Our warehouse customers still push racks to the pickers by hand, and they want to stop. I'd like a low driverless robot that drives under a rack, picks it up with a 60 mm lift stroke within 6 seconds and carries it off, up to 300 kg. The rack must keep its heading while the robot turns beneath it. The racks are about 1.1 m square, with 350 mm free underneath and 1,050 mm clear between the legs both ways. Each has a code at the middle of its underside, and two pins of 29 mm, 12 mm long and 426 mm apart, to keep it in place. The load's centre can be 100 mm off the middle and 0.8 m above the floor.

It works indoors on dry concrete with floor codes, 1 in 20 ramps and 10 mm door sills. We need at least 1.2 m/s empty and 0.8 m/s loaded. People walk the same aisles, so it has to stop for them, and they need a stop button on either side. Keep it under 200 kg, because the mezzanine lifts take 500 kg in all. It should run an 8-hour shift and charge fully in 2.5 hours. The existing docks have two level contacts, one above the other at 30 mm pitch, centred 93 mm above the floor. One technician should be able to change a battery without stripping the covers.

We'd build about 500 a year. It's a mid-priced machine: cost matters, but not at the expense of uptime. We weld and assemble in house, and have the usual suppliers for sheet metal, machining, castings, profiles, plastics, rubber, motors and electronics.

## Design

**What the rack and the floor decide**

The robot must pass under 350 mm and turn inside 1,050 mm. I set the lowered height at 330 mm, so the first 20 mm of lift only reaches the rack and 40 mm raises it. The body is 800 mm long and 619 mm wide. Its bumper corners lie 471 mm from the centre, so it sweeps a circle of 941 mm.

Loaded, it weighs 480 kg. The ramp takes 480 × 9.81 / 20 = 235 N and rolling about 70 N. Speeding up there at 0.3 m/s² adds 144 N, which makes 450 N.

The rack's code is read from below, so the middle of the lift and of the turning bearing must stay open.

**Keeping grip without losing stability**

Two driven wheels on the centre line turn the robot on the spot. Fixed rigidly beside four castors, they would hang free whenever the castors stood on a sill. So each wheel rides on a sprung rocker, with 10 mm of travel up and 8 mm down, and all four castors are on the frame.

The alternative puts the rear castors on the rockers too, so that grip grows with the load. The frame would then rest on the pivots, 95 mm behind centre, and 4.7 kN × 95 mm holds it with 450 N m. An offset load, the ramp and acceleration ask 294 + 118 + 72 = 484 N m, so it would tip.

With my layout the wheels carry about 690 N each and the castors 3,330 N. At 276 mm from centre, that holds 920 N m forwards, and about 880 rearwards because of the battery's weight. A stop downhill at 1 m/s² asks 294 + 240 + 118 = 652 N m from the load, and I estimate 140 more from the robot itself and the wheels' extra push.

The spring has 5 mm wire and 17.8 N/mm. Compressed from 135 to 96 mm, it gives 694 N. With levers of 85 and 95 mm that is 621 N at the wheel, and the drive's own weight adds about 70. Driving forward unloads the rocker: at a friction of 0.5 the pull is about 530 N, above the 450 N needed.

**Wheel drives**

The ramp with acceleration asks 450 / 2 × 0.075 = 17 N m at each 150 mm wheel. A 1.27 N m servo through a 15:1 planetary reducer gives 17 N m rated after losses. At 3,000 rpm the wheel could do 1.57 m/s; I limit it to 1.5 empty and 1.0 loaded.

Two 6906 bearings carry the axle. The wheel's middle is 2.5 mm outside the outer bearing's middle, so the reducer carries torque only. Reducer, motor, brake and encoder end 24 mm from the robot's centre, which leaves 48 mm for the 40 mm wide floor camera.

**Raising the rack round an open middle**

A central column would block the camera. A scissor lift has 55 mm to fold into; with 350 mm arms it starts at 9 degrees and needs 3,430 / tan 9° = 21.7 kN of push. I use three Tr20x4 screws round the opening, joined by one toothed belt, and four 20 mm guide shafts.

Load and moving parts weigh 350 kg, or 3,430 N. With a thread efficiency of 0.36 the screws need 6.1 N m together, or 0.65 N m at the motor through 10:1; the servo gives 1.27. The lead angle of 4 degrees is below the friction angle of about 7, so the load hangs on neither belt nor brake. An offset load braked downhill tilts the lift with about 560 N m. One screw then takes 3,430 / 3 + 560 / (1.5 × 0.192) = 3.1 kN, which is 16 MPa in its 15.5 mm core.

**Turning under the load**

A slewing ring keeps the middle open and takes the tilting load. A 1.1 m square rack of 300 kg has an inertia of 60 kg m², so 1 rad/s² asks 60 N m. A 0.64 N m servo through 40:1 and a 6:1 gear pair gives 120 N m rated after losses. An 80.5 mm tall adapter joins ring and plate, so that at full lift the ring's teeth stay 9.5 mm under the top cover. Nothing on the plate is wired, so there is no slip ring.

**Plate, frame and covers**

The plate is 12 mm aluminium. In steel it would add about 25 kg and bring the robot to 205 kg. With the whole load on one end pad, 2,943 N × 138 mm over a 565 mm width gives 30 MPa. Rubber pads carry the rack, and two stainless sockets take its pins.

At 500 a year I avoid casting tools for the frame. It is laser-cut S235, mostly 4 and 8 mm, bent and welded, with bearing seats machined where they matter. The shells are 1.5 mm sheet with rolled corners. Only the wheel housings, front panel and treads justify moulds, since their shapes are deep or bonded. Lift base and carriage are thick laser-cut plates with their seats bored in one set-up.

**Power, sight and stopping**

A 48 V, 30 Ah battery allows 180 W on average over 8 hours. Charging at 15 A takes 2 hours, or 2.4 with the electronics on. The 138 x 17 mm contact strips match the docks in height and pitch.

A front safety lidar guards forward travel. From 1.5 m/s at 1 m/s² the robot stops in 1.13 m, and on its brakes alone, even loaded and downhill, in 1.95, inside a 2.2 m field. Loaded at 1.0 m/s, 0.95 m and the rack's 0.15 ahead nearly fill the 1.2 m field, which must grow. Stop buttons, radio stop receiver, lidar and both bumpers go straight to a safety controller, not through the computer. A switch on the right rail tells the same controller whether the lift is down. It loses the carriage within 10 mm of lift, and the plate reaches the rack only at 20.

Motors, drives, reducers, bearings, screws, slewing ring, sensors and castors are bought. Leads run in slotted ducts along the rails. Three cables follow the carriage in hanging loops, held by a comb so that they don't pull on the drives' plugs.

**Building and opening it**

The welded frame gets castors, pivots and electronics first, then the complete rockers. The springs go in slack, and a screw winds them to length. The lift is built and levelled on a bench, then lowered on to four posts. Covers, plate and battery follow. The battery is a 17 kg drawer behind four door screws. A wheel comes off once its housing's four screws and its own six are out.

**Check against the brief**

- Payload 300 kg and 60 mm lift: met by calculation. Lifting takes 60 / 12.5 = 4.8 of 6 s: met.
- Rack clearance: met, at 330 mm high, 8 mm below the pins, and 941 of 1,050 mm swept. Pins: met, with 30 mm sockets 426 mm apart. Heading: met, the plate turns without limit.
- Load offset and height: about 790 of 920 N m forwards; a tilt test must confirm it. Sideways the castors hold 3,330 × 0.2 = 666, and the offset takes 294; safe curve speeds have to be worked out.
- Speed: met, 1.5 and 1.0 m/s against 1.2 and 0.8. Ramp: met if the floor gives a friction of 0.5; to be tested.
- Sills: missed from rest. Loaded, the front castors need 1,665 N × 0.88 = 1,470 N, against 530. Rolling at 0.3 m/s there are 22 J for a 17 J climb, but a load 100 mm forward needs all 22, so it must cross faster; to be tested. A stop at the sill would still strand it, so each sill needs a wedge on both sides, 20 × 10 = 200 mm long, as a 1 in 20 ramp: may we fit these at your customers' doors? Empty, it needs them too: from rest the driven wheels climb only at a friction of 0.58.
- Mass: met, about 180 of 200 kg. Loaded, it takes 480 of the mezzanine lifts' 500 kg; to be confirmed by weighing.
- Shift of 8 hours: not shown. The electronics take up to 24 × 3.6 + 12 × 3 = 122 of the 180 W and rolling loaded 70: constant driving needs a larger battery. How much of the shift is driving? Charge: not shown. With 2.5 A for the electronics it takes 2.4 of 2.5 hours, before the battery's slow finish is worked in. Dock contacts: met in height and pitch; the strips lie 9 mm behind the bumper's front, so the docks' reach is to be tested.
- Stop buttons on both sides: met without a rack, but under a rack they lie about 270 mm in from its edge, too far to reach safely on the move. So a receiver inside the rear shell, on the right, with its antenna outside, lets radio stop buttons along the aisles act on the safety controller; a lost signal stops the robot too, until its blue button is pressed. The buttons' places and the reception under racks and in the mezzanine lifts are to be tested at each site. Stopping for people: missed forwards if they lie on the floor, as the lidar looks out at 255 mm or higher, over the 200 mm test body of ISO 3691-4; a lower lidar must be added. Otherwise to be tested forwards, missed in reverse with a rack, which is barred but for one case. There is no safety lidar at the rear, so it reverses at 0.05 m/s with the bumper as guard, and a 1.1 m rack stands out 150 mm beyond that bumper. Where the lidar hasn't seen the ground clear, its corners turn at the same creep, and a quarter turn takes 15 s. With the lift up, the safety controller therefore bars reverse, told by a switch of its own, except to back off a pressed front bumper in manual mode, when the person at the selector has to watch the rack's rear edge. Otherwise the robot turns beneath the rack and leaves forwards, which can take 2 × 15 = 30 s.
- Battery change: met, with the covers on.
- Volume: the processes suit 500 a year. Cost: not costed. Uptime: not shown; wear lives are still to be worked out.

The main trade-off is that grip doesn't grow with the load. I accept it for the wider stance.

The lower lidar, the aisle buttons and the wedges aren't in the model below. The robot can't be released to work among people until that lidar and a site's buttons are fitted and tested; until the wedges are fitted, routes with sills stay closed.

design.py (build123d, millimetres) builds the pieces and their assembly, and ends with product, the parts list, where each made piece names the folder of its shop programs. Its other words: bodies: what moves as one, the first standing still; joins: how the copies of a body hold; joints: a tree, each at 0 in the pose drawn; stops: copies that meet at the end of a range; couples: gears, screws, belts and cables; followers: pushed along until they touch; rolls: how it runs on the floor; springs: their two ends; cables: drawn only; order: each copy with the way it comes from, and how far; show: about six seconds of the product at work; along: threaded on before the wire is fixed; carries: the load of its use; yearly: how many are made in a year; spec: the ratings, loads, sizes and flows of such a product; turn: leaves its place by turning; drives: what moves each axis; tools: tool points with their payload. Part 1 of 5:

FILE: design.py
"""Lifting warehouse robot for 300 kg: two driven wheels, a 60 mm lift and a turning plate. The front faces -y, the robot's left is +x."""

import math
from functools import cache

from build123d import *


def polar(radius, angle, centre=(0, 0)):
    return (centre[0] + radius * math.cos(math.radians(angle)), centre[1] + radius * math.sin(math.radians(angle)))


def bolt_circle(diameter, count, start=0, centre=(0, 0)):
    return [polar(diameter / 2, start + 360 * k / count, centre) for k in range(count)]


def pair(u, v):
    return [(-u, v), (u, v)]


def quad(u, v, centre=(0, 0)):
    return [(centre[0] + a * u, centre[1] + b * v) for b in (-1, 1) for a in (-1, 1)]


def mirrored(half):
    """The corners of a symmetric outline, from those on its +u side."""
    return [*half, *[(-c[0], *c[1:]) for c in reversed(half)]]


def shifted(spots, centre):
    return [(centre[0] + u, centre[1] + v) for u, v in spots]


def around(centres, spots):
    return [s for c in centres for s in shifted(spots, c)]


SIDES = (1, -1)  # left, right
PITCH = {3: 0.5, 4: 0.7, 5: 0.8, 6: 1.0, 8: 1.25, 12: 1.75}  # ISO coarse threads
CLEAR = {3: 3.4, 4: 4.5, 5: 5.5, 6: 6.6, 8: 9.0, 12: 13.5}
CLINCH = {3: (4.2, 6.3, 1.5), 4: (5.4, 7.9, 2)}  # self-clinching nuts: hole, body, height
SINK = {3: 6.8, 8: 18, 12: 27}  # for ISO 10642 heads
LEAD_IN, BEARING_GRIP = 0.5, 0.01  # chamfer of fits; oversize of a k5 seat

# ---------------------------------------------------------------- outside
LENGTH, WIDTH, HEIGHT = 800, 619, 330
SIDE_X, END_Y, CORNER_R = 282.5, 385, 55  # outer faces of shells and plate
SKIN_T, COVER_T, WALL_T, FRAME_T = 1.5, 2, 3, 4
SKIN_Z, DECK_Z, TOP_Z = 48.5, 246, 304  # lower edge of the shells; undersides of deck and top cover
SEAM_Y, STEP_Y, SEAM_GAP = 27, 71, 0.4
INNER_X, INNER_Y = SIDE_X - SKIN_T, END_Y - SKIN_T
ARCH_R, ARCH_Z = 88, 84  # wheel opening behind the housing
SHELL_SCREWS = pair(212, 160) + pair(212, 219)  # x, z
SEAM_SCREW, STEP_SCREW, CHEEK_SCREW = (38, 223), (70, 282), (53, 288)  # y, z
VENT_L, VENT_H = 85, 4
VENTS = [(y, z) for y in (-177.5, -83) for z in (197, 207, 217)]
LIGHT_X, LIGHT_Y, LIGHT_Z, LIGHT_H, LIGHT_D, LIGHT_EAR, LIGHT_GAP = 192, 252, 94, 10, 6, 10, 0.25
HATCH_Y, HATCH_Z, HATCH_CUT, HATCH_GAP = (78, 198.6), (162, 282), 20, 0.6
HATCH_PIVOT, HATCH_TAB_Y, HATCH_END_Y = (SIDE_X - 8, 183), 176, 197.5
HATCH_MID = sum(HATCH_Z) / 2
BOX_Y, BOX_X, BOX_FLANGE = (93, 203), 251, 13  # compartment behind the hatch
CATCH_Y, CHARGE_PORT, SERVICE_PORT, RELEASE_PORT = 116, (160, 256), (126, 256), (150, HATCH_MID)
HATCH_PUSH, CATCH_THROW = 2, 10  # pressed in by these degrees, the catch lets go and throws the hatch ajar
ANTENNA, ANTENNA_L, ANTENNA_TILT, ANTENNA_HOLE = (241, 153), 115, 27, 6.5
RADIO, RADIO_SIZE, RADIO_TAPS, RADIO_JACK = (150, 216), (80, 56, 24), quad(33, 21), (0, -18)  # stop receiver inside the rear shell, on the right, y and z; its antenna screws into it from outside
RANGERS = pair(60, 66) + pair(150, 66)  # rear laser modules, x and z
RANGER_EYE, RANGER_SIZE, RANGER_TAPS = 12, (38, 18, 10), pair(14, 0)
DOOR_Z, DOOR_SIZE, DOOR_R, DOOR_GAP = 192, (342, 208), 6, 0.5  # battery door in the rear face
DOOR_SCREWS, BATTERY_SCREWS, GRIP, GRIP_SIZE = quad(162, 60, (0, DOOR_Z)), quad(135, 60, (0, DOOR_Z)), (0, 124), (100, 28)  # the grip is low, so that a pull doesn't tip the battery

PANEL_X, PANEL_Z, PANEL_R, PANEL_D, PANEL_WALL, PANEL_GAP = 163.5, 192.5, 14, 8, 2.5, 0.4
PANEL_SCREWS = pair(173, 206) + pair(173, 234)
PANEL_KEY, PANEL_KEY_SIZE = (17, 221), (34, 24)
PANEL_EYE, PANEL_EYE_SIZE, PANEL_EYE_THROAT = (85.5, 214.5), (44, 20), (30, 12)
PANEL_EYE_SCREWS, EYE_EAR_T, INSERT_D, INSERT_L = shifted(pair(29, 0), PANEL_EYE), 2, 4, 4  # M3 heat-set inserts
SURROUND = [(167, SKIN_Z), (119, 132.5, 26)]  # half of the trapezoid round the charging contacts
BLOCK_Z, BLOCK_SIZE, BLOCK_T, BLOCK_BOSS, BLOCK_BOSS_T = 93, (182, 59), 4.5, (140, 48), 5.5
BLOCK_SCREWS = pair(77, 14) + pair(85, -16)
STRIP_SIZE, STRIP_T, STRIP_SINK, STRIP_R, STRIPS = (138, 17), 5, 2, 3.5, [(0, -15), (0, 15)]
STRIP_PLAY, STRIP_HEAD, BLOCK_HEAD = 0.3, (9, 3), (9, 2.5)
STRIP_SLEEVE = (4.3, 8, BLOCK_T - STRIP_SINK + BLOCK_BOSS_T)  # takes the current and the screw's clamp through the plastic

HOOD_X, HOOD_KNEE_Y, HOOD_NOSE_X, HOOD_NOSE_Y = 252, -131, 95, -222
HOOD_END_Y, CHEEK_BEND = 34, 2.4  # where its slanted end leaves the deck; room for the bend of the cheek
SLOPE = (STEP_Y - SEAM_Y) / (TOP_Z - DECK_Z - COVER_T)
DECK_SCREWS = pair(114, -226) + pair(228, -160) + pair(266, -11)
BUTTON_Z, BUTTON_Y, BUTTON_HOLE = 275, (-102, -42, 18), 22.3  # IEC 60947-5-1 panel hole
LIDAR_Y, LIDAR_Z, LIDAR_W, LIDAR_SLOT, LIDAR_SCREWS = -302, 190, 86, (94, -347), quad(30, 25)
LIDAR_BACK, LIDAR_BACK_R = 50, 24  # its rounded back, behind its axis
LEDGE_HORN_Y, LEDGE_LAP = -282, 10  # under the deck, the ledge follows that back and keeps fingers from the pinion

COWL_Z, COWL_R, COWL_RIDGE_Z, COWL_RIDGE_R, COWL_D = 90, 108.5, 84.5, 84, 25.5  # wheel housing
COWL_SLOT_Z, COWL_SLOT_R, COWL_FOOT_Z, COWL_WALL, COWL_EAR = 82, 53, 29, 2.8, 2.5
COWL_RIM, COWL_RIM_BLEND, COWL_RIDGE_BLEND = 4.5, 5, 3
COWL_SCREWS = pair(66, 166) + pair(95, 57)  # y, z
BUMPER_Z, BUMPER_H = 28, 20
BUMPER_LEAD, GROMMET_D = (-200, 42), 11  # y, z; the hole passes the lead's plug

PLATE_T, PAD_T, PAD_R, PLATE_CHAMFER = 12, 3, 1.5, 5
PLATE_Z = HEIGHT - PAD_T - PLATE_T
END_PAD = [(90.5, 254), (112.5, 238), (190, 238), (190, 313), (130.5, 363)]  # halves: along the edge, outward
SIDE_PAD = [(73, 170), (108, 150), (200, 150), (200, 227.5), (147, 257)]
PLATE_PCD = 300
PLATE_SCREWS = [polar(PLATE_PCD / 2, a + b) for a in (30, 150, 270) for b in (-15, 15)]
PLATE_DOWELS = bolt_circle(PLATE_PCD, 2)
LOCATORS, LOCATOR_D, LOCATOR_T, LOCATOR_BODY, LOCATOR_BORE = [(0, -213), (0, 213)], 64, 6, 40, 30
LOCATOR_SCREWS = bolt_circle(52, 4)
RING_D, RING_SEAM, RING_BORE, RING_CHAMFER, RING_H = 190, 160, 120, 4, 30
RING_SCREWS = bolt_circle(208, 4, 45)

# ---------------------------------------------------------------- frame
BASE_Z, BASE_T = 25, 8
FLOOR_Z = BASE_Z + BASE_T
TUB_X, TUB_R, SKIRT_Z, SKIRT_Y = INNER_X - 0.5, CORNER_R - 2, 60, 170
RAIL_X, RAIL_T, RAIL_Z, RAIL_WINDOW = 202, 8, 215, (90, 125)
RAIL_EYE, TRIM_T = 56, 1.5  # the fan blows through it on the left; on the right it is lined, as a cable way
HORNS = [-126, 204]  # y of the rails' horns, which carry the top cover
BRIDGE_Y, BRIDGE_W, BRIDGE_X, BRIDGE_T, BRIDGE_Z = 294, 148, 252, 8, 105
RAIL_Y = BRIDGE_Y - BRIDGE_W / 2
BRIDGE_TOP = BRIDGE_Z + BRIDGE_T
CASTER_X, CASTER_D, CASTER_TRAIL, CASTER_WELL, CASTER_SCREWS = 200, 80, 18, 132, quad(30, 40)
CASTERS = quad(CASTER_X, BRIDGE_Y)  # the frame stands on all four: the front pair is under the bridge, the rear pair under two shelves
SHELF_X, GUSSET_Z = 156, 165  # the shelves begin beside the battery; the rails reach over them
WHEEL_WELL, FOOT_Y = (-84, 124), 126  # y: the base's notch for wheel and rocker; where the side frames' feet begin
HAND_HOLES, HAND_HOLE, KEY_HOLE = pair(50, -66), (56, 44), 36  # under the wheel motors' plugs; under the guide shafts' end screws
BAY_X, BAY_Y, BAY_TOP = 128, (234, 340), 95  # the bridge under the battery
FOOT_SCREWS = [(INNER_X - 17, y) for y in (-158, -136, 136, 158)]

# ---------------------------------------------------------------- wheel drives: stations along the axle
WHEEL_D, WHEEL_W, WHEEL_X, CORE_D, WEB_T = 150, 38, 243, 134, 9
AXLE_Z = WHEEL_D / 2
WHEEL_SCREWS = bolt_circle(110, 6)
TREAD_GROOVES, TREAD_GROOVE = (7, 26), (5, 2)  # in the core's knurled rim: where they begin; width, depth
CAP_D, CAP_SINK, HUB_PILOT, HUB_D, HUB_X, HUB_L, HUB_RECESS = 94, 4, 86, 120, 263, 31, (60, 6)
# Each rocker carries a driven wheel ahead of its pivot, and a spring behind its arm presses that wheel on the floor.
ROCKER_X, ROCKER_T, PIVOT_Y, PIVOT_Z, ROCKER_SWING = 224, 12, 95, 55, (-6, 5)  # the swing gives the wheel 10 up and 8 down against the casters
ROCKER_MID = ROCKER_X + ROCKER_T / 2
HOUSING_D, HOUSING_L, HOUSING_FLANGE, HOUSING_SCREWS = 56, 43, (86, 8), bolt_circle(70, 4)
WHEEL_BEARING, WHEEL_BEARING_X = (30, 47, 9), (232, 255)  # 6906
CIRCLIP_GROOVE, CIRCLIP_T, END_FLOAT = (49.5, 1.85), 1.75, 0.2  # DIN 472, 47
AXLE_L, AXLE_KEY = 71, (8, 7, 20)  # DIN 6885
PIVOT_D, SLEEVE_D, SLEEVE_L, BUSH_D, BUSH_T = 25, 36, 36, 28, 1.5
PIVOT_SPIGOT, PIVOT_GRIP, COLLAR_D, PIVOT_WASHER = 20, 0.04, 40, (36, 8)  # the pin is pressed into the rail, and an M12 draws its collar up with 40 kN
ARM_Y, SPRING_Z = 72, 140  # the rear face of the rocker's arm; the spring's axis
SPRING_WIRE, SPRING_D, SPRING_COILS, SPRING_FREE, SPRING_L = 5, 36, 12, 135, 96  # 17.8 N/mm: 695 N as fitted, 565 to 855 over the swing
SEAT_T, SEAT_L, SEAT_SINK = 4, 14, 7
LUG_Y, LUG_T, LUG_SIZE, ADJUSTER = 226, 12, (36, 40), (12, 90)  # with its screw backed off, the spring lies slack between arm and lug
BUFFER_Y, BUFFER_D, BUFFER_H = (-100, 195), 25, 30
END_WASHER = (34, 3)

# ---------------------------------------------------------------- servos and reducers: 60 mm flange, 50 pilot, four holes on 70, 14 shaft
FLANGE, PILOT_D, PILOT_H, SHAFT_D, SHAFT_KEY = 60, 50, 3, 14, 5
FLANGE_SCREWS = bolt_circle(70, 4, 45)
STATOR_L, BRAKE_L, ENCODER_L = {400: 80, 200: 60}, 30, 20
REDUCER_L, ANGLE_DROP, ANGLE_REACH, ANGLE_SHOULDER = 70, 40, 77, 23
WHEEL_RATIO, LIFT_RATIO, TURN_RATIO = 15, 10, 40

# ---------------------------------------------------------------- lift and turn
STROKE, OVERRUN, SCREW_LEAD, LIFT_SPEED = 60, 1, 4, 12.5  # Tr20x4 rises at 4 degrees and locks itself: the load doesn't hang on the belt
SHIM_T = 1  # laminated shims are peeled to level the lift on its posts, and the nuts with each other
LIFT_Z, LIFT_T, LIFT_X, LIFT_Y = 123, 12, 200, 226
LIFT_TOP = LIFT_Z + LIFT_T
POSTS, POST_D, POST_SPIGOT, POST_FLOAT = pair(180, -160) + pair(180, 204), 30, 16, 2  # the first post locates the lift; the others float in their holes
SCREW_ANGLES = (330, 90, 210)
SCREWS = [polar(192, a) for a in SCREW_ANGLES]
SCREW_BEARING, BLOCK_D, BLOCK_FLANGE, BLOCK_BOLTS = (15, 35, 11), 43, (64, 8), bolt_circle(54, 4, 45)  # 7202, in pairs
RETAINER_T, NUT_D, NUT_FLOAT, NUT_SCREWS = 3, 36, 0.4, bolt_circle(47, 4, 45)
THRUST_COLLAR, NUT_RELIEF = (24, 3), (21, 5)  # the screw's solid collar bears all round on its pulley; the nut clears the thread's run-out above it
PULLEY_Z, PULLEY_H, PULLEY_D, PULLEY_TEETH = LIFT_TOP + BLOCK_FLANGE[1] + RETAINER_T, 28, 46.6, 30  # HTD 5M
BELT_Z, BELT_W, BELT_T = 155.5, 15, 1.8
LIFT_DRIVE, IDLER, IDLER_THROW, IDLER_Z, IDLER_BEARING = (160, 100), (100, 94.5), 3, 153, (17, 35, 10)  # 6003; the throw takes belts of 1265 to 1275
GUIDES, GUIDE_D, GUIDE_SINK = pair(105, -72) + pair(105, 168), 20, 4
BUSHING_D, BUSHING_L, BUSHING_FLANGE, BUSHING_SCREWS = 32, 42, 8, bolt_circle(43, 4, 45)  # LMK20
CARRIAGE_Z, CARRIAGE_T, CARRIAGE_BORE = 190, 15, 150
CARRIAGE_TOP = CARRIAGE_Z + CARRIAGE_T
SLEW_SEAT_D, SLEW_SEAT = 262, 0.5  # milled flat for the slewing ring
SLEW_Z = CARRIAGE_TOP - SLEW_SEAT
GUIDE_Z = LIFT_Z - BUSHING_FLANGE - STROKE - OVERRUN
MODULE, RING_TEETH, PINION_TEETH, BACKLASH, PINION_ANGLE, PINION_H = 2.5, 132, 22, 0.15, 250, 22
PINION = polar(MODULE * (RING_TEETH + PINION_TEETH) / 2, PINION_ANGLE)
SLEW_RACE, SLEW_H, SLEW_STEP = 260, 26, 4
SLEW_SCREWS, SLEW_DOWELS = bolt_circle(222, 8, 22.5), bolt_circle(222, 2, 90)
ADAPTER_Z, ADAPTER_D, ADAPTER_BORE, ADAPTER_SINK = SLEW_Z + SLEW_STEP + SLEW_H, 324, 276, 22.5
ADAPTER_H = PLATE_Z - ADAPTER_Z
ADAPTER_SCREWS = bolt_circle(PLATE_PCD, 6, 30)
HOME_R, HOME_ANGLE = 145, 270
HOME_SENSOR = polar(HOME_R, HOME_ANGLE)
LIMIT_Z, LIMIT_GAP = (CARRIAGE_Z + 4, CARRIAGE_TOP + STROKE - 4), 1  # the carriage's flat side trips them 4 before each end, and covers them fully there
LOOPS = [((152, -196), 6), ((141, -181), 4), ((130, -168), 3)]  # fixed legs of the carriage's cables: place, diameter
COMB_T, COMB_SCREWS = 5, [(116, -130), (136, -130)]
FLOOR_EYE, CAMERA_SCREWS, STAND_H, STAND_SCREWS = 70, pair(12, 0), 90, [(48, -12), (48, 12)]  # both code cameras are on the turning axis
LIFT_DUCT, LIFT_DUCT_SIZE, LIFT_DUCT_SCREWS = (-45, -26), (100, 25, 16), pair(30, 0)  # takes the lift's own cables past the belt

# ---------------------------------------------------------------- electrics: where each unit stands, and its screw holes
TRAY_LIFT, TRAY_T, TRAY_Y = 5, 3, -296
TRAY_TOP = BRIDGE_TOP + TRAY_LIFT + TRAY_T
TRAY_SCREWS = quad(72, 44, (0, TRAY_Y))
AMPS, AMP_EARS = [(x, TRAY_Y) for x in (104, 144, 184, 224)], [(0, -57), (0, 57)]
COMPUTER, COMPUTER_EARS = (-165, TRAY_Y), quad(55, 57)
BOARD_SIZE, BOARD_T, BOARD_LIFT, BOARD_SCREWS = (120, 100), 1.6, 5, quad(55, 45) + [(0, -45), (0, 45)]
BOARD_PORTS = {"supply": (-42, 42), "safety": (-28, 42), "charge": (-14, 42), "battery": (13, 42), "home": (28, 42), "fan": (42, 42), "computer": (-52, -20), "right lights": (-52, 20),
               "drives": (52, -20), "left lights": (52, 0), "lasers": (52, 20), "power": (13, -42), "high": (28, -42), "low": (42, -42)}
BRACKET_T, BRACKET_SCREWS = 2.5, pair(35, 150) + pair(35, 170)
CONVERTERS, CHARGE_DIODE, FLOOR_EARS = [(-135, -164), (-80, -164)], (0, -164), [(0, -44), (0, 44)]
SAFETY_UNIT, CHOPPER, SIDE_EARS = (-233, -166), (233, -166), [(0, -42), (0, 42)]
CONTACTORS, CONTACTOR_EARS = pair(187, 176), [(0, -29), (0, 29)]  # x, z: on the rear wall beside the battery, and reached through its bay
(MAIN_FUSE, FUSE_BLOCK), FUSE_EARS = pair(187, 256), [(0, -36), (0, 36)]  # likewise
FUSE_SIZE, FUSE_BLADE, FUSE_GRIP, FUSE_SINK, FUSE_ROW = (19, 5, 12), (5.2, 0.65, 6.5), 0.08, 4, range(-25, 8, 8)  # ISO 8820-3 type C; they are pulled toward the bay, under the battery guide
FAN, FAN_SCREWS = (-178, 178), quad(25, 25)
DUCT, DUCT_SIZE, DUCT_SCREWS = (50, 180), (320, 32, 40), pair(120, 0)
BATTERY_SIZE, BATTERY_Z, BAY_PLAY = (300, 148, 190), BAY_TOP + COVER_T, 1  # a drawer, with the door as its front
BATTERY_TOP = BATTERY_Z + BATTERY_SIZE[2]
WALL_Y, SLIDE_Y, SLIDE_LIP, TOP_GUIDE_L = INNER_Y - FRAME_T, 280, 22, 120
LATCH_Y, LATCH_W, LATCH_T, LATCH_SINK, LATCH_BARB = (241, 259, 290, 326), 18, 0.5, 3, 4  # end, root, barb, tab: it stops the battery 90 out
LATCH_SCREWS, LATCH_ROOM = [(0, 245), (0, 254)], 12
DOCK, DOCK_SIZE, DOCK_EARS, DOCK_NOSE, DOCK_NOSE_Z = (-104, 260), (44, 30, 30), pair(14, -6), (30, 16, 10), 17


# ================================================================ sketches and holes
BOTTOM, TOPSIDE = (Align.CENTER, Align.CENTER, Align.MIN), (Align.CENTER, Align.CENTER, Align.MAX)


def outline(corners, plane=Plane.XY):
    """A closed sketch through corners (u, v) or (u, v, radius)."""
    with BuildSketch(plane) as sketch:
        Polygon(*[c[:2] for c in corners], align=None)
        for u, v, radius in (c for c in corners if len(c) == 3):
            fillet(sketch.vertices().sort_by_distance((u, v, 0))[0], radius)
    return sketch.sketch


def windows(plane, spots, size, radius=0):
    with BuildSketch(plane) as sketch:
        with Locations(*spots):
            RectangleRounded(*size, radius) if radius else Rectangle(*size)
    return sketch.sketch


def discs(plane, spots, diameter):
    with BuildSketch(plane) as sketch:
        with Locations(*spots):
            Circle(diameter / 2)
    return sketch.sketch


def folded(path, thickness, radius, plane=Plane.XY):
    """The section of a bent sheet: one face follows path, the metal lies to its left, and radius is the inside one."""
    points = [Vector(*p) for p in path]
    ways = [(b - a).normalized() for a, b in zip(points, points[1:])]
    near, far = [], []
    for point, before, after in zip(points, [ways[0], *ways], [*ways, ways[-1]]):
        across = point + Vector(-before.Y - after.Y, before.X + after.X) * thickness / (1 + before.dot(after))
        turn = before.cross(after).Z
        radii = [(), ()] if abs(turn) < 1e-9 else [(radius + thickness,), (radius,)][:: 1 if turn > 0 else -1]
        near.append((point.X, point.Y, *radii[0]))
        far.append((across.X, across.Y, *radii[1]))
    return outline(near + far[::-1], plane)


def chamfered(profile):
    """A lathe profile (r, z), with each corner (r, z, size) replaced by its chamfer."""
    out = []
    for before, corner, after in zip([profile[-1], *profile], profile, [*profile[1:], profile[0]]):
        if len(corner) == 2:
            out.append(corner)
            continue
        for other in (before, after):
            step = corner[2] / math.dist(corner[:2], other[:2])
            out.append((corner[0] + (other[0] - corner[0]) * step, corner[1] + (other[1] - corner[1]) * step))
    return out


def half_section(profile):
    return outline(chamfered(profile), Plane.XZ)


def ring_profile(bore, outside, height, edge=LEAD_IN):
    return [(bore / 2, 0, edge), (outside / 2, 0, edge), (outside / 2, height, edge), (bore / 2, height, edge)]


def arch(plane, radius, centre_z):
    """A round-topped opening that runs down to the floor."""
    with BuildSketch(plane) as sketch:
        with Locations((0, centre_z)):
            Circle(radius)
            Rectangle(2 * radius, centre_z, align=(Align.CENTER, Align.MAX))
    return sketch.sketch


def keyway(plane, bore, width, reach):
    return windows(plane, [((reach + bore / 4) / 2, 0)], (reach - bore / 4, width))


def gear_outline(teeth, plane):
    """Involute teeth of 20 degrees, the first on +x."""
    pitch, angle = MODULE * teeth / 2, math.radians(20)
    base, tip, root = pitch * math.cos(angle), pitch + MODULE, pitch - 1.25 * MODULE
    involute = lambda a: math.tan(a) - a
    half = lambda r: math.degrees((math.pi * MODULE / 2 - BACKLASH) / (2 * pitch) + involute(angle) - involute(math.acos(min(base / r, 1))))
    radii = [root + (tip - root) * k / 4 for k in range(5)]
    with BuildLine() as tooth:
        Spline(*[polar(r, -half(r)) for r in radii])
        ThreePointArc(polar(tip, -half(tip)), (tip, 0), polar(tip, half(tip)))
        Spline(*[polar(r, half(r)) for r in reversed(radii)])
        ThreePointArc(polar(root, half(root)), polar(root, 180 / teeth), polar(root, 360 / teeth - half(root)))
    return plane * Face(Wire([edge.rotate(Axis.Z, 360 * k / teeth) for k in range(teeth) for edge in tooth.edges()]))


def level(z):
    return Plane.XY.offset(z)


def underside(z):
    """A plane that looks down, with x as it is and y turned round."""
    return Plane((0, 0, z), (1, 0, 0), (0, 0, -1))


def flank(x):
    """A plane that looks to the left, with u = y and v = z."""
    return Plane.YZ.offset(x)


def facade(y):
    """A plane that looks to the front, with u = x and v = z."""
    return Plane.XZ.offset(-y)


def cut(sketch, depth):
    extrude(sketch, amount=-depth, mode=Mode.SUBTRACT)


def holes(plane, spots, diameter, depth, edge=0):
    """Holes down from plane; edge chamfers or countersinks their mouths."""
    cut(discs(plane, spots, diameter), depth)
    if edge:
        with Locations(*[plane.location * Pos(*s) for s in spots]):
            Cone(diameter / 2, diameter / 2 + edge, edge, align=TOPSIDE, mode=Mode.SUBTRACT)


def blind(plane, spots, diameter, depth):
    """Holes that end in a drill's point."""
    holes(plane, spots, diameter, depth)
    with Locations(*[plane.location * Pos(*s, -depth) for s in spots]):
        Cone(0, diameter / 2, 0.3 * diameter, align=TOPSIDE, mode=Mode.SUBTRACT)


def tap_drill(size):
    return round(size - PITCH[size] + 0.01, 1)


def drilled_depth(size, depth):
    return depth + 3 * PITCH[size]


def tapped(plane, spots, size, depth):
    """Blind threads, drilled three pitches deeper."""
    blind(plane, spots, tap_drill(size), drilled_depth(size, depth))
    holes(plane, spots, size, depth)


def counterbored(plane, spots, size, depth, head, sink):
    holes(plane, spots, CLEAR[size], depth)
    holes(plane, spots, head, sink)


# ================================================================ shells and covers
def light_slots(end):
    """The room of the two corner lights at one end."""
    reach = LIGHT_D + CORNER_R + 100
    spots = [(s * (LIGHT_X - LIGHT_GAP + reach / 2), end * (LIGHT_Y - LIGHT_GAP + reach / 2)) for s in SIDES]
    return windows(level(LIGHT_Z + LIGHT_H / 2 + LIGHT_GAP), spots, (reach, reach))


def panel_outline(plane, grow, top=DECK_Z):
    return outline(mirrored([(PANEL_X + grow, PANEL_Z - grow, PANEL_R + grow), (PANEL_X + grow, top)]), plane)


def surround_outline(plane, grow):
    (foot, low), (shoulder, high, radius) = SURROUND
    return outline(mirrored([(foot + grow, low), (shoulder + grow / 2, high + grow, radius + grow)]), plane)


def make_front_shell():
    edge = SEAM_Y - SEAM_GAP
    with BuildPart() as part:
        extrude(folded([(-SIDE_X, edge), (-SIDE_X, -END_Y), (SIDE_X, -END_Y), (SIDE_X, edge)], SKIN_T, CORNER_R - SKIN_T, level(SKIN_Z)), amount=DECK_Z - SKIN_Z)
        cut(arch(flank(SIDE_X), ARCH_R, ARCH_Z), 2 * SIDE_X)
        cut(light_slots(-1), LIGHT_H + 2 * LIGHT_GAP)
        cut(panel_outline(facade(-END_Y), PANEL_GAP), SKIN_T)
        cut(surround_outline(facade(-END_Y), PANEL_GAP), SKIN_T)
        cut(windows(flank(SIDE_X), VENTS, (VENT_L, VENT_H), 1), SKIN_T)
        holes(facade(-END_Y), SHELL_SCREWS, CLEAR[3], SKIN_T)
        holes(flank(SIDE_X), [s for s in COWL_SCREWS if s[0] < 0], CLEAR[4], 2 * SIDE_X)
    return part.part


def hatch_corners(gap, end):
    (front, _), (low, high) = HATCH_Y, HATCH_Z
    front, low, high = front + gap, low + gap, high - gap
    return [(end, high), (front + HATCH_CUT, high), (front, high - HATCH_CUT), (front, low + HATCH_CUT), (front + HATCH_CUT, low), (end, low)]


def make_rear_shell():
    with BuildPart() as part:
        extrude(folded([(SIDE_X, SEAM_Y), (SIDE_X, END_Y), (-SIDE_X, END_Y), (-SIDE_X, SEAM_Y)], SKIN_T, CORNER_R - SKIN_T, level(SKIN_Z)), amount=TOP_Z - SKIN_Z)
        cut(arch(flank(SIDE_X), ARCH_R, ARCH_Z), 2 * SIDE_X)
        cut(outline([(SEAM_Y, DECK_Z + COVER_T), (STEP_Y, TOP_Z), (SEAM_Y, TOP_Z)], flank(SIDE_X)), 2 * SIDE_X)
        cut(light_slots(1), LIGHT_H + 2 * LIGHT_GAP)
        cut(outline(hatch_corners(0, HATCH_Y[1]), flank(SIDE_X)), SKIN_T)
        holes(flank(SIDE_X), [s for s in COWL_SCREWS if s[0] > 0], CLEAR[4], 2 * SIDE_X)
        holes(flank(SIDE_X), [SEAM_SCREW, STEP_SCREW], CLEAR[3], 2 * SIDE_X)
        holes(flank(SIDE_X), [ANTENNA], ANTENNA_HOLE, 2 * SIDE_X)
        holes(flank(-INNER_X), shifted(RADIO_TAPS, RADIO), CLEAR[3], SKIN_T)
        holes(flank(-INNER_X), shifted([RADIO_JACK], RADIO), ANTENNA_HOLE, SKIN_T)
        holes(facade(INNER_Y), SHELL_SCREWS, CLEAR[3], SKIN_T)
        holes(facade(INNER_Y), RANGERS, RANGER_EYE, SKIN_T)
        cut(windows(facade(INNER_Y), [(0, DOOR_Z)], [s + 2 * DOOR_GAP for s in DOOR_SIZE], DOOR_R + DOOR_GAP), SKIN_T)
    return part.part


def make_battery_door():
    top = level(SKIN_T)
    with BuildPart() as part:
        extrude(windows(Plane.XY, [(0, DOOR_Z)], DOOR_SIZE, DOOR_R), amount=SKIN_T)
        cut(windows(top, [GRIP], GRIP_SIZE, 10), SKIN_T)
        holes(top, DOOR_SCREWS, CLEAR[4] + 0.5, SKIN_T)
        holes(top, BATTERY_SCREWS, CLEAR[5] + 0.5, SKIN_T)
    return part.part


def make_hatch():
    low, high, inner = HATCH_Z[0] + HATCH_GAP, HATCH_Z[1] - HATCH_GAP, SIDE_X - 13
    bend, front = 2 * SKIN_T, HATCH_Y[0] + HATCH_GAP
    with BuildPart() as part:
        extrude(outline(hatch_corners(HATCH_GAP, HATCH_TAB_Y), flank(SIDE_X)), amount=-SKIN_T)
        cut(windows(flank(SIDE_X), [(HATCH_TAB_Y - 1, z) for z in (low, high)], (2, 2 * bend + 2)), SKIN_T)  # bend reliefs
        cut(windows(flank(SIDE_X), [(front, HATCH_MID)], (8, 16), 1.5), SKIN_T)  # marks where to press
        extrude(folded([(inner, low), (SIDE_X, low), (SIDE_X, high), (inner, high)], SKIN_T, SKIN_T, facade(HATCH_END_Y)), amount=HATCH_END_Y - HATCH_TAB_Y)
        holes(level(high), [HATCH_PIVOT], 3.2, high - low)
    return part.part


def make_hatch_box():
    low, high = HATCH_Z
    path = [(INNER_X, high + BOX_FLANGE), (INNER_X, high), (BOX_X + SKIN_T, high), (BOX_X + SKIN_T, low), (INNER_X, low), (INNER_X, low - BOX_FLANGE)]
    with BuildPart() as part:
        extrude(folded(path[::-1], SKIN_T, SKIN_T, facade(BOX_Y[1])), amount=BOX_Y[1] - BOX_Y[0])
        front, rear, lip = BOX_Y[0] - 2 * SKIN_T, BOX_Y[1] + 2 * SKIN_T, INNER_X - 5  # end walls keep fingers out of the lift
        extrude(folded([(lip, rear), (BOX_X, rear), (BOX_X, front), (lip, front)], SKIN_T, SKIN_T, level(low + 2 * SKIN_T)), amount=high - low - 4 * SKIN_T)
        holes(level(high + SKIN_T), [HATCH_PIVOT], CLINCH[3][0], high - low + 2 * SKIN_T)
        holes(flank(BOX_X + SKIN_T), [CHARGE_PORT, SERVICE_PORT, RELEASE_PORT], BUTTON_HOLE, SKIN_T)
        holes(flank(BOX_X + SKIN_T), [(CATCH_Y, HATCH_MID)], CLEAR[4], SKIN_T)
    return part.part


def hood_path(grow, end):
    """The left half of the hood's wall, grown outward."""
    slant = math.atan2(HOOD_KNEE_Y - HOOD_NOSE_Y, HOOD_X - HOOD_NOSE_X)
    return [(HOOD_NOSE_X + grow * math.tan(slant / 2), HOOD_NOSE_Y - grow), (HOOD_X + grow, HOOD_KNEE_Y - grow * math.tan(math.pi / 4 - slant / 2)), (HOOD_X + grow, end)]


def slope_y(z):
    return HOOD_END_Y + (z - DECK_Z - COVER_T) * SLOPE


def make_hood_wall():
    low, high = (slope_y(z) - CHEEK_BEND for z in (DECK_Z, TOP_Z))
    half = hood_path(0, high)
    with BuildPart() as part:
        extrude(folded([(-x, y) for x, y in half[::-1]] + half, COVER_T, COVER_T, level(DECK_Z)), amount=TOP_Z - DECK_Z)
        cut(outline([(low, DECK_Z), (high, DECK_Z), (high, TOP_Z)], flank(HOOD_X)), 2 * HOOD_X)
        holes(flank(HOOD_X), [(y, BUTTON_Z) for y in BUTTON_Y], BUTTON_HOLE, 2 * HOOD_X)
        holes(flank(HOOD_X), [CHEEK_SCREW], CLEAR[3], 2 * HOOD_X)
    return part.part


def make_hood_ledge():
    inner, outer = hood_path(-3, HOOD_END_Y - 3), hood_path(23, HOOD_END_Y - 3)
    outer[0] = (outer[0][0] + 8, outer[0][1])
    slot, gap = LIDAR_SLOT[0] / 2, (LIDAR_SLOT[0] - LIDAR_W) / 2
    horn = [(slot + LEDGE_LAP, outer[0][1], 3), (slot + LEDGE_LAP, LEDGE_HORN_Y, 3), (slot, LEDGE_HORN_Y, 3), (slot, LIDAR_Y + LIDAR_BACK + gap, LIDAR_BACK_R + gap)]
    half = inner + outer[::-1] + horn
    with BuildPart() as part:
        extrude(outline(mirrored(half)), amount=WALL_T)
        holes(level(WALL_T), DECK_SCREWS, 3, WALL_T)
    return part.part


CHEEK_FACE = Plane((0, slope_y(DECK_Z), DECK_Z), (1, 0, 0), (0, 1, -SLOPE)).offset(0.3)


def make_left_cheek():
    """Closes the control recess along the slope, and ties the hood to the rear shell."""
    section = Plane(CHEEK_FACE.origin, (1, 0, 0), (0, SLOPE, 1))
    inner = HOOD_X - COVER_T
    with BuildPart() as part:
        extrude(folded([(inner, -15), (inner, 0), (INNER_X, 0), (INNER_X, 16)], WALL_T, 2, section), amount=71)
        cut(windows(flank(inner), [(STEP_Y, TOP_Z + 9.5)], (60, 20)), WALL_T)
        holes(flank(inner), [CHEEK_SCREW], 3, WALL_T)
        holes(flank(INNER_X), [STEP_SCREW], 3, WALL_T)
    return part.part


def make_right_cheek():
    with BuildPart() as part:
        add(mirror(make_left_cheek(), Plane.YZ, mode=Mode.PRIVATE))
    return part.part


TOP_SCREWS = [(s * (RAIL_X + RAIL_T / 2), y) for s in SIDES for y in HORNS]


def make_top_cover():
    edge = STEP_Y + 1
    half = hood_path(0, edge) + [(SIDE_X, edge), (SIDE_X, END_Y, CORNER_R)]
    half[:2] = [(*corner, 2 * COVER_T) for corner in half[:2]]
    with BuildPart() as part:
        extrude(outline(mirrored(half)), amount=COVER_T)
        holes(level(COVER_T), [(0, 0)], ADAPTER_D + 6, COVER_T)
        holes(level(COVER_T), TOP_SCREWS, CLEAR[4], COVER_T)
    return part.part


def make_deck():
    edge, wall = SEAM_Y - SEAM_GAP, hood_path(0.4, SEAM_Y - SEAM_GAP)
    half = [(SIDE_X, -END_Y, CORNER_R), (SIDE_X, edge), *wall[::-1], (LIDAR_SLOT[0] / 2, wall[0][1]), (LIDAR_SLOT[0] / 2, LIDAR_SLOT[1], 3)]
    with BuildPart() as part:
        extrude(outline(mirrored(half)), amount=COVER_T)
        holes(level(COVER_T), DECK_SCREWS, CLEAR[3], COVER_T)
    return part.part


def make_surround():
    with BuildPart() as part:
        extrude(surround_outline(Plane.XY, 0), amount=SKIN_T)
        cut(windows(level(SKIN_T), [(0, BLOCK_Z)], [s + 1 for s in BLOCK_SIZE], 6.5), SKIN_T)
    return part.part


def make_contact_block():
    """z = 0 lies on the front wall, and z points out."""
    with BuildPart() as part:
        extrude(windows(Plane.XY, [(0, 0)], BLOCK_SIZE, 6), amount=BLOCK_T)
        extrude(windows(Plane.XY, [(0, 0)], BLOCK_BOSS, 5), amount=-BLOCK_BOSS_T)
        cut(windows(level(BLOCK_T), STRIPS, [s + STRIP_PLAY for s in STRIP_SIZE], STRIP_R), STRIP_SINK)
        holes(level(BLOCK_T), STRIPS, STRIP_SLEEVE[1] + 0.2, BLOCK_T + BLOCK_BOSS_T)
        counterbored(level(BLOCK_T), BLOCK_SCREWS, 4, BLOCK_T, *BLOCK_HEAD)
    return part.part


def make_contact_strip():
    with BuildPart() as part:
        extrude(windows(Plane.XY, [(0, 0)], STRIP_SIZE, STRIP_R), amount=STRIP_T)
        chamfer(part.faces().sort_by(Axis.Z)[-1].edges(), 1)
        counterbored(level(STRIP_T), [(0, 0)], 4, STRIP_T, *STRIP_HEAD)
    return part.part


@cache
def panel_body():
    """The front panel before it is cored out. z = 0 is its back, and z points out."""
    draft, ear = PANEL_D * math.tan(math.radians(1)), PANEL_D - SKIN_T - FRAME_T
    with BuildPart() as part:
        loft([panel_outline(Plane.XY, 0), panel_outline(level(PANEL_D), -draft, DECK_Z - draft)], ruled=True)
        extrude(windows(Plane.XY, pair(PANEL_X + 4, 220), (24, 42), 4), amount=ear)
        loft([windows(level(PANEL_D), [PANEL_KEY], PANEL_KEY_SIZE, 3), windows(level(PANEL_D + 1.8), [PANEL_KEY], [s - 0.4 for s in PANEL_KEY_SIZE], 2.8)], ruled=True)
        loft([windows(Plane.XY, [PANEL_EYE], PANEL_EYE_THROAT, 0.6), windows(level(PANEL_D), [PANEL_EYE], PANEL_EYE_SIZE, 0.6)], ruled=True, mode=Mode.SUBTRACT)
        holes(level(ear), PANEL_SCREWS, CLEAR[3] + 0.6, ear)
    return part.part


@cache
def panel_room():
    depth = PANEL_D - PANEL_WALL
    with BuildPart() as part:
        loft([panel_outline(Plane.XY, -PANEL_WALL, DECK_Z - PANEL_WALL), panel_outline(level(depth), -PANEL_WALL - 0.1, DECK_Z - PANEL_WALL - 0.1)], ruled=True)
        loft([windows(Plane.XY, [PANEL_EYE], (44, 20), 2), windows(level(depth), [PANEL_EYE], (46, 23), 2)], ruled=True, mode=Mode.SUBTRACT)
        with Locations(*PANEL_EYE_SCREWS):
            Cone(3.8, 4, depth, align=BOTTOM, mode=Mode.SUBTRACT)
            Cylinder(INSERT_D / 2, depth, align=BOTTOM)
    return part.part


def make_front_panel():
    with BuildPart() as part:
        add(panel_body())
        for room in panel_room().solids():
            add(room, mode=Mode.SUBTRACT)
    return part.part


def screw_notch(z, spot, radius):
    """The section of a screw's well in the wheel housing, open to the rim."""
    angle = math.degrees(math.atan2(spot[1] - COWL_Z, spot[0]))
    with BuildSketch(level(z)) as sketch:
        with Locations(polar(10, angle, spot)):
            SlotCenterToCenter(20, 2 * radius, rotation=angle)
    return sketch.sketch


def cowl_shape(inset):
    """The wheel housing as a solid, or its hollow if inset by a wall. z = 0 lies on the shell, and z points out."""
    draft, rim, ridge = COWL_D * math.tan(math.radians(2)), COWL_RIM - inset / 2, COWL_D - inset
    rows = [(0, COWL_Z, COWL_R - inset), (rim, COWL_Z, COWL_R - 0.3 - inset), (ridge, COWL_RIDGE_Z, COWL_RIDGE_R - 1.2 - inset / 2)]
    with BuildPart() as part:
        loft([discs(level(z), [(0, v)], 2 * r) for z, v, r in rows], ruled=True)
        for z, radius in ((rim, COWL_RIM_BLEND - inset), (ridge, COWL_RIDGE_BLEND)):
            fillet(part.edges().filter_by_position(Axis.Z, z - 0.01, z + 0.01), radius)
        with Locations((0, COWL_RIDGE_Z, ridge + 0.5)):
            Cone(COWL_SLOT_R - 9, COWL_RIDGE_R - 2.5, 5.5, align=TOPSIDE, mode=Mode.SUBTRACT)  # dished face
        loft([arch(Plane.XY, COWL_SLOT_R - draft + inset, COWL_SLOT_Z), arch(level(COWL_D), COWL_SLOT_R + inset, COWL_SLOT_Z)], ruled=True, mode=Mode.SUBTRACT)
        foot = COWL_FOOT_Z + inset
        extrude(outline([(-30, 0), (foot, 0), (foot + draft, COWL_D), (-30, COWL_D)], Plane.YZ), amount=COWL_R, both=True, mode=Mode.SUBTRACT)
        floor, well = (0, 6.9) if inset else (COWL_EAR, 4.4)
        for spot in COWL_SCREWS:
            loft([screw_notch(floor, spot, well), screw_notch(floor + COWL_D, spot, well + 0.5)], ruled=True, mode=Mode.SUBTRACT)
        if not inset:
            holes(level(COWL_EAR), COWL_SCREWS, CLEAR[4], COWL_EAR)
    return part.part


def make_wheel_housing():
    with BuildPart() as part:
        add(cowl_shape(0))
        add(cowl_shape(COWL_WALL), mode=Mode.SUBTRACT)
    return part.part


def light_path(inset, beyond):
    return [(LIGHT_X - beyond, -END_Y + inset), (SIDE_X - inset, -END_Y + inset), (SIDE_X - inset, -LIGHT_Y + beyond)]


def make_corner_light():
    """A light guide, flush with the shell, with an ear behind it at each end. Its ends are bevelled to go in from inside."""
    (ear, _), _, (_, tail) = light_path(0, LIGHT_EAR)
    back_x, back_y = SIDE_X - LIGHT_D, LIGHT_D - END_Y
    corners = [(ear, back_y), (ear, -INNER_Y), (LIGHT_X, -INNER_Y), (LIGHT_X + SKIN_T, -END_Y), (SIDE_X, -END_Y, CORNER_R), (SIDE_X, -LIGHT_Y - SKIN_T), (INNER_X, -LIGHT_Y), (INNER_X, tail), (back_x, tail), (back_x, back_y, CORNER_R - LIGHT_D)]
    with BuildPart() as part:
        extrude(outline(corners), amount=LIGHT_H / 2, both=True)
    return part.part


STRIP_PORT = ("signal", (SIDE_X - LIGHT_D - 8, -LIGHT_Y - 6, 0), (0, 1, 0))


def make_led_strip():
    x, y, _ = STRIP_PORT[1]
    with BuildPart() as part:
        extrude(folded(light_path(LIGHT_D, 0), 2, CORNER_R - LIGHT_D - 2), amount=4, both=True)
        extrude(windows(Plane.XY, [(x + 1, y - 5)], (12, 10)), amount=5, both=True)
        sockets([STRIP_PORT])
    return part.part


def make_bumper():
    depth, mid = LENGTH / 2 - INNER_Y, BUMPER_Z + BUMPER_H / 2
    with BuildPart() as part:
        with BuildLine() as path:
            FilletPolyline((TUB_X, -ARCH_R, 0), (TUB_X, -INNER_Y, 0), (-TUB_X, -INNER_Y, 0), (-TUB_X, -ARCH_R, 0), radius=TUB_R)
        with BuildSketch(facade(-ARCH_R)):
            add(outline([(TUB_X, BUMPER_Z), (TUB_X + depth, BUMPER_Z, 9.5), (TUB_X + depth, BUMPER_Z + BUMPER_H, 9.5), (TUB_X, BUMPER_Z + BUMPER_H)]))
            with Locations((TUB_X + depth / 2, mid)):
                Circle(4.5, mode=Mode.SUBTRACT)  # switch chamber
        sweep(path=path.line)
        for s in SIDES:  # the ends follow the wheel housings
            rows = [(TUB_X - 1, COWL_Z, COWL_R + 1), (SIDE_X + COWL_RIM, COWL_Z, COWL_R + 1), (SIDE_X + COWL_D - 1.5, COWL_RIDGE_Z, COWL_RIDGE_R + 1)]
            loft([discs(flank(s * x), [(0, z)], 2 * r) for x, z, r in rows], ruled=True, mode=Mode.SUBTRACT)
    return part.part

# ================================================================ load plate
PLATE_SINK, DOWEL_D, DOWEL_L, DOWEL_SINK, RING_THREAD = (15, 8.5), 8, 16, 6, 7.5
DOWEL_SLOT = (10, DOWEL_D + 0.05)  # the first dowel of each pair stands in a slot along their line, which takes up the error of their pitch


def dowel_slot(plane, dowels):
    x, y = dowels[0]
    with BuildSketch(plane) as sketch:
        with Locations((x, y)):
            SlotOverall(*DOWEL_SLOT, rotation=math.degrees(math.atan2(y, x)))
    return sketch.sketch


def plate_outline(plane):
    return windows(plane, [(0, 0)], (2 * SIDE_X, 2 * END_Y), CORNER_R)


def make_load_plate():
    top = level(PLATE_T)
    with BuildPart() as part:
        extrude(plate_outline(Plane.XY), amount=PLATE_T)
        chamfer(part.faces().sort_by(Axis.Z)[-1].edges(), PLATE_CHAMFER)
        holes(top, [(0, 0)], RING_D, PLATE_T, RING_CHAMFER)
        counterbored(top, PLATE_SCREWS, 8, PLATE_T, *PLATE_SINK)
        holes(top, LOCATORS, LOCATOR_D, LOCATOR_T)
        holes(top, LOCATORS, LOCATOR_BODY + 1, PLATE_T)
        holes(top, [s for c in LOCATORS for s in shifted(LOCATOR_SCREWS, c)], 3, PLATE_T)
        tapped(underside(0), RING_SCREWS, 4, RING_THREAD)
        holes(underside(0), PLATE_DOWELS[1:], DOWEL_D + 0.02, DOWEL_SINK + 1.5, LEAD_IN)
        cut(dowel_slot(underside(0), PLATE_DOWELS), DOWEL_SINK + 1.5)
        chamfer(part.edges(Select.LAST).group_by(Axis.Z)[0], LEAD_IN)
    return part.part


def make_end_pad():
    with BuildPart() as part:
        extrude(outline([(*c, PAD_R) for c in mirrored(END_PAD)]), amount=PAD_T)
    return part.part


def make_side_pad():
    with BuildPart() as part:
        extrude(outline([(*c, PAD_R) for c in mirrored(SIDE_PAD)]), amount=PAD_T)
    return part.part


LOCATOR = [(0, -15), (LOCATOR_BODY / 2, -15, 1), (LOCATOR_BODY / 2, -LOCATOR_T), (LOCATOR_D / 2 - 0.05, -LOCATOR_T, LEAD_IN), (LOCATOR_D / 2 - 0.05, 0, 0.3), (LOCATOR_BORE / 2, 0, 4), (LOCATOR_BORE / 2, -12), (0, -12)]
LOCATOR_SINK = (6, 3.2)


def make_locator():
    with BuildPart() as part:
        revolve(half_section(LOCATOR), Axis.Z)
        counterbored(Plane.XY, LOCATOR_SCREWS, 3, LOCATOR_T, *LOCATOR_SINK)
    return part.part


RING_FLANGE, RING_SEAT, SLEEVE_DROP, SLEEVE_H, WINDOW_D, WINDOW_T = (222, 4), 126, 6, 22, 118, 3
CENTRE_RING = [(RING_SEAT / 2, PLATE_T - RING_H, LEAD_IN), (70, PLATE_T - RING_H, LEAD_IN), (70, -RING_FLANGE[1]), (RING_FLANGE[0] / 2, -RING_FLANGE[1], LEAD_IN), (RING_FLANGE[0] / 2, 0, LEAD_IN), (RING_D / 2 - 0.1, 0), (RING_D / 2 - 0.1, PLATE_T, 1),
               (RING_SEAM / 2, PLATE_T), (RING_SEAM / 2, PLATE_T - 0.5), (RING_BORE / 2, PLATE_T - 0.5, 2), (RING_BORE / 2, -SLEEVE_DROP), (RING_SEAT / 2, -SLEEVE_DROP)]
BORE_SLEEVE = [(52, WINDOW_T - SLEEVE_H), (WINDOW_D / 2 + 0.2, WINDOW_T - SLEEVE_H), (WINDOW_D / 2 + 0.2, -SLEEVE_H, LEAD_IN), (RING_SEAT / 2 - 0.04, -SLEEVE_H, LEAD_IN), (RING_SEAT / 2 - 0.04, 0, 1), (52, 0, 3)]


def make_centre_ring():
    with BuildPart() as part:
        revolve(half_section(CENTRE_RING), Axis.Z)
        holes(Plane.XY, RING_SCREWS, CLEAR[4], RING_FLANGE[1])
    return part.part


def make_bore_sleeve():
    with BuildPart() as part:
        revolve(half_section(BORE_SLEEVE), Axis.Z)
    return part.part


def make_camera_window():  # keeps dirt and fingers out of the lift
    with BuildPart() as part:
        Cylinder(WINDOW_D / 2, WINDOW_T, align=BOTTOM)
    return part.part


# ================================================================ controls and antennas: z = 0 is the panel's outer face
COLLAR_L, CONTROL_DEPTH, TERMINAL_SOCKET = 12, 32, (0, -13, -20)


def collar():
    """The M22 x 1 neck of a panel control."""
    Cylinder(11, COLLAR_L, align=TOPSIDE)


def make_contact_unit(kind):
    """Ring nut and contact block, with a socket of this kind; z = 0 is the panel's inner face."""
    with BuildPart() as part:
        Cylinder(14, 10, align=TOPSIDE)
        extrude(windows(level(-10), [(0, 0)], (26, 26), 3), amount=10 + COVER_T - CONTROL_DEPTH)
        holes(Plane.XY, [(0, 0)], 22, COLLAR_L)
        sockets([(kind, TERMINAL_SOCKET, FRONT)])
    return part.part


def make_button_body():
    with BuildPart() as part:
        revolve(half_section([(0, 0), (15, 0), (15, 10.5, 1), (12.5, 10.5), (12.5, 5), (0, 5)]), Axis.Z)
        collar()
    return part.part


def make_button_cap():
    with BuildPart() as part:
        with Locations((0, 0, 5)):
            Cylinder(12.4, 7, align=BOTTOM)
        fillet(part.edges().sort_by(Axis.Z)[-1], 1.5)
        with Locations((0, 0, 12)):
            Cone(7, 10.4, 0.8, align=TOPSIDE, mode=Mode.SUBTRACT)  # dished for the finger
    return part.part


def make_stop_body():
    with BuildPart() as part:
        Cylinder(11, 3, align=BOTTOM)
        with Locations((0, 0, 0.5)):
            Cylinder(12.5, 0.5, align=TOPSIDE)
        collar()
    return part.part


def make_stop_head():
    with BuildPart() as part:
        revolve(outline([(0, 3), (11.1, 3), (11.1, 0.5), (15, 0.5), (15, 7, 1.5), (13.5, 8), (13.5, 13), (14.5, 13.5), (14.5, 21), (20.5, 22, 1), (20.5, 29.5, 2.5), (13, 30), (12.4, 29.3), (0, 29.3)], Plane.XZ), Axis.Z)
    return part.part


def make_selector():
    with BuildPart() as part:
        revolve(half_section([(0, 0), (15, 0), (15, 10, 1), (12.5, 10), (12.5, 16, 1), (0, 16)]), Axis.Z)
        with BuildSketch(level(16)):
            RectangleRounded(29, 8, 3, rotation=-45)
        extrude(amount=9, taper=6)
        collar()
    return part.part


def make_usb_port():
    """A panel socket under a flip lid."""
    with BuildPart() as part:
        extrude(windows(Plane.XY, [(0, 0)], (28, 31), 3), amount=4)
        extrude(windows(level(4), [(-2, 0)], (24, 28), 2), amount=10)
        extrude(outline([(4, 4), (19, 4, 3), (19, 14, 4.5), (4, 14)], Plane.XZ), amount=14, both=True)
        extrude(outline([(9, 5), (20, 5), (20, 15), (9, 15)], Plane.XZ), amount=9, both=True, mode=Mode.SUBTRACT)
        with Locations((14.5, 0, 9)):
            Cylinder(3, 20, rotation=(90, 0, 0))  # hinge
        collar()
    return part.part


def make_antenna():
    """The whip lies along +y, folded over at its knuckle."""
    with BuildPart() as part:
        extrude(windows(Plane.XY, [(0, 3)], (12, 24), 2), amount=13)
        with BuildSketch(Plane.XY.offset(9.5)):
            Polygon((0, -8), (6, -8), (6, 22), (5.5, 45), (4, 85), (3.8, ANTENNA_L - 1.5), (2.5, ANTENNA_L), (0, ANTENNA_L), align=None)
        revolve(axis=Axis((0, 0, 9.5), (0, 1, 0)))
        Cylinder(3.175, 8, align=TOPSIDE)  # SMA, 1/4-36
    return part.part


def make_antenna_jack():
    with BuildPart() as part:
        with BuildSketch():
            RegularPolygon(5.2, 6)
        extrude(amount=-10)
        holes(Plane.XY, [(0, 0)], 6.35, 8)
    return part.part


def make_radio_receiver():
    """z = 0 lies on the shell's inner face."""
    with BuildPart() as part:
        extrude(windows(Plane.XY, [(0, 0)], RADIO_SIZE[:2], 3), amount=-RADIO_SIZE[2])
        holes(Plane.XY, RADIO_TAPS, 3, 6)
        holes(Plane.XY, [RADIO_JACK], 6.35, 8)
    return part.part


# ================================================================ frame
BUFFERS = [(s * ROCKER_MID, y) for s in SIDES for y in BUFFER_Y]
FLOOR_UNIT_SCREWS = around([*CONVERTERS, CHARGE_DIODE], FLOOR_EARS) + around([SAFETY_UNIT, CHOPPER], SIDE_EARS)
WALL_UNIT_SCREWS, DOCK_SCREWS = around(CONTACTORS, CONTACTOR_EARS) + around([MAIN_FUSE, FUSE_BLOCK], FUSE_EARS), shifted(DOCK_EARS, DOCK)
SIDE_FRAME_SCREWS = [(s * x, s * y) for s in SIDES for x, y in FOOT_SCREWS]


def make_base_plate():
    top, notch, (front, rear) = level(BASE_T), RAIL_X + RAIL_T + 9, WHEEL_WELL
    with BuildPart() as part:
        extrude(outline(mirrored([(TUB_X, -INNER_Y, TUB_R), (TUB_X, front), (notch, front, 10), (notch, rear, 10), (TUB_X, rear), (TUB_X, INNER_Y, TUB_R)])), amount=BASE_T)
        cut(windows(top, CASTERS, (CASTER_WELL, CASTER_WELL), 40), BASE_T)
        cut(windows(top, HAND_HOLES, HAND_HOLE, 12), BASE_T)
        holes(top, [(0, 0)], FLOOR_EYE, BASE_T)
        holes(top, GUIDES, KEY_HOLE, BASE_T)
        holes(underside(0), [(x, -y) for x, y in POSTS], CLEAR[8], BASE_T, (SINK[8] - CLEAR[8]) / 2)
        holes(top, FLOOR_UNIT_SCREWS, 4, BASE_T)
        holes(top, SIDE_FRAME_SCREWS, 5, BASE_T)
        holes(top, BUFFERS, 6, BASE_T)
    return part.part


RAIL_TAPS = shifted(FAN_SCREWS, FAN) + shifted(DUCT_SCREWS, DUCT)
LIMIT_SENSORS = [(HORNS[0], z) for z in LIMIT_Z]
HORN_THREAD = 10


def make_side_rail():
    """Drawn flat: x runs along the robot, and y is the height."""
    top, (width, high) = level(RAIL_T), RAIL_WINDOW
    front, rear = HORNS
    corners = [(-RAIL_Y, FLOOR_Z), (-width / 2, FLOOR_Z), (-width / 2, high, 12), (width / 2, high, 12), (width / 2, FLOOR_Z), (RAIL_Y, FLOOR_Z),
               (RAIL_Y, BRIDGE_TOP, 16), (BRIDGE_Y, BRIDGE_TOP), (BRIDGE_Y, BRIDGE_TOP + 8), (LUG_Y + LUG_T + 6, GUSSET_Z, 10), (RAIL_Y, GUSSET_Z, 10),
               (RAIL_Y, TOP_Z), (rear - 12, TOP_Z), (rear - 12, RAIL_Z, 10), (front + 12, RAIL_Z, 10), (front + 12, TOP_Z), (front - 12, TOP_Z), (front - 12, RAIL_Z, 10), (-RAIL_Y, RAIL_Z, 10)]
    with BuildPart() as part:
        extrude(outline(corners), amount=RAIL_T)
        holes(top, [FAN], RAIL_EYE, RAIL_T)
        holes(top, [(PIVOT_Y, PIVOT_Z)], PIVOT_SPIGOT, RAIL_T, LEAD_IN)
        holes(top, RAIL_TAPS, 4, RAIL_T)
        holes(top, LIMIT_SENSORS, 8, RAIL_T)
        tapped(Plane((0, TOP_Z, RAIL_T / 2), (1, 0, 0), (0, 1, 0)), [(y, 0) for y in HORNS], 4, HORN_THREAD)
    return part.part


def make_edge_trim():
    """z = 0 is the rail's outer face."""
    r = RAIL_EYE / 2
    with BuildPart() as part:
        revolve(half_section([(r - TRIM_T, -RAIL_T), (r + 0.1, -RAIL_T, 0.4), (r + 0.1, 0), (r + 3, 0), (r + 3, TRIM_T, 0.4), (r - TRIM_T, TRIM_T, 0.4)]), Axis.Z)
    return part.part


def make_grommet():
    """z = 0 is the wall's inner face."""
    with BuildPart() as part:
        revolve(half_section([(1.5, -FRAME_T), (GROMMET_D / 2 + 0.1, -FRAME_T, 0.4), (GROMMET_D / 2 + 0.1, 0), (GROMMET_D / 2 + 1.5, 0), (GROMMET_D / 2 + 1.5, TRIM_T, 0.4), (1.5, TRIM_T)]), Axis.Z)
    return part.part


BRIDGE_SCREWS = [s for c in pair(CASTER_X, 0) for s in shifted(CASTER_SCREWS, c)]
BRIDGE_TAPS = shifted(TRAY_SCREWS, (0, BRIDGE_Y))


def bridge_section(plane):
    half, leg = BRIDGE_W / 2, FLOOR_Z - BRIDGE_TOP
    return folded([(half, leg), (half, 0), (-half, 0), (-half, leg)], BRIDGE_T, 1.5 * BRIDGE_T, plane)


def make_caster_bridge():
    """z = 0 is its top."""
    with BuildPart() as part:
        extrude(bridge_section(Plane.YZ), amount=BRIDGE_X, both=True)
        holes(Plane.XY, BRIDGE_SCREWS, 8, BRIDGE_T)
        holes(Plane.XY, BRIDGE_TAPS, 4, BRIDGE_T)
    return part.part


def make_caster_shelf():
    """A short bridge over one rear caster, whose axis is z. z = 0 is its top."""
    with BuildPart() as part:
        extrude(bridge_section(flank(SHELF_X - CASTER_X)), amount=BRIDGE_X - SHELF_X, dir=(1, 0, 0))
        holes(Plane.XY, CASTER_SCREWS, 8, BRIDGE_T)
    return part.part


LUG_TAP = [(ROCKER_MID - RAIL_X - RAIL_T, 0)]


def make_spring_lug():
    """Its edge at x = 0 is welded to the rail."""
    reach, high = LUG_SIZE
    with BuildPart() as part:
        extrude(outline([(0, -high / 2), (reach, -high / 2, 12), (reach, high / 2, 12), (0, high / 2)]), amount=LUG_T)
        holes(level(LUG_T), LUG_TAP, ADJUSTER[0], LUG_T)
    return part.part


def make_battery_bridge():
    """z = 0 is its top."""
    (front, rear), leg = BAY_Y, FLOOR_Z - BAY_TOP
    with BuildPart() as part:
        extrude(folded([(rear, leg), (rear, 0), (front, 0), (front, leg)], FRAME_T, FRAME_T, Plane.YZ), amount=BAY_X, both=True)
        holes(Plane.XY, DOCK_SCREWS, 4, FRAME_T)
    return part.part


def end_wall(side):
    """A skirt round one end of the base, with a hole for the bumper's lead on this side. Drawn for the front."""
    extrude(folded([(-TUB_X, -SKIRT_Y), (-TUB_X, -INNER_Y), (TUB_X, -INNER_Y), (TUB_X, -SKIRT_Y)], FRAME_T, TUB_R - FRAME_T, level(FLOOR_Z)), amount=SKIRT_Z - FLOOR_Z)
    holes(flank(side * (TUB_X - FRAME_T / 2) + FRAME_T / 2), [BUMPER_LEAD], GROMMET_D, FRAME_T)
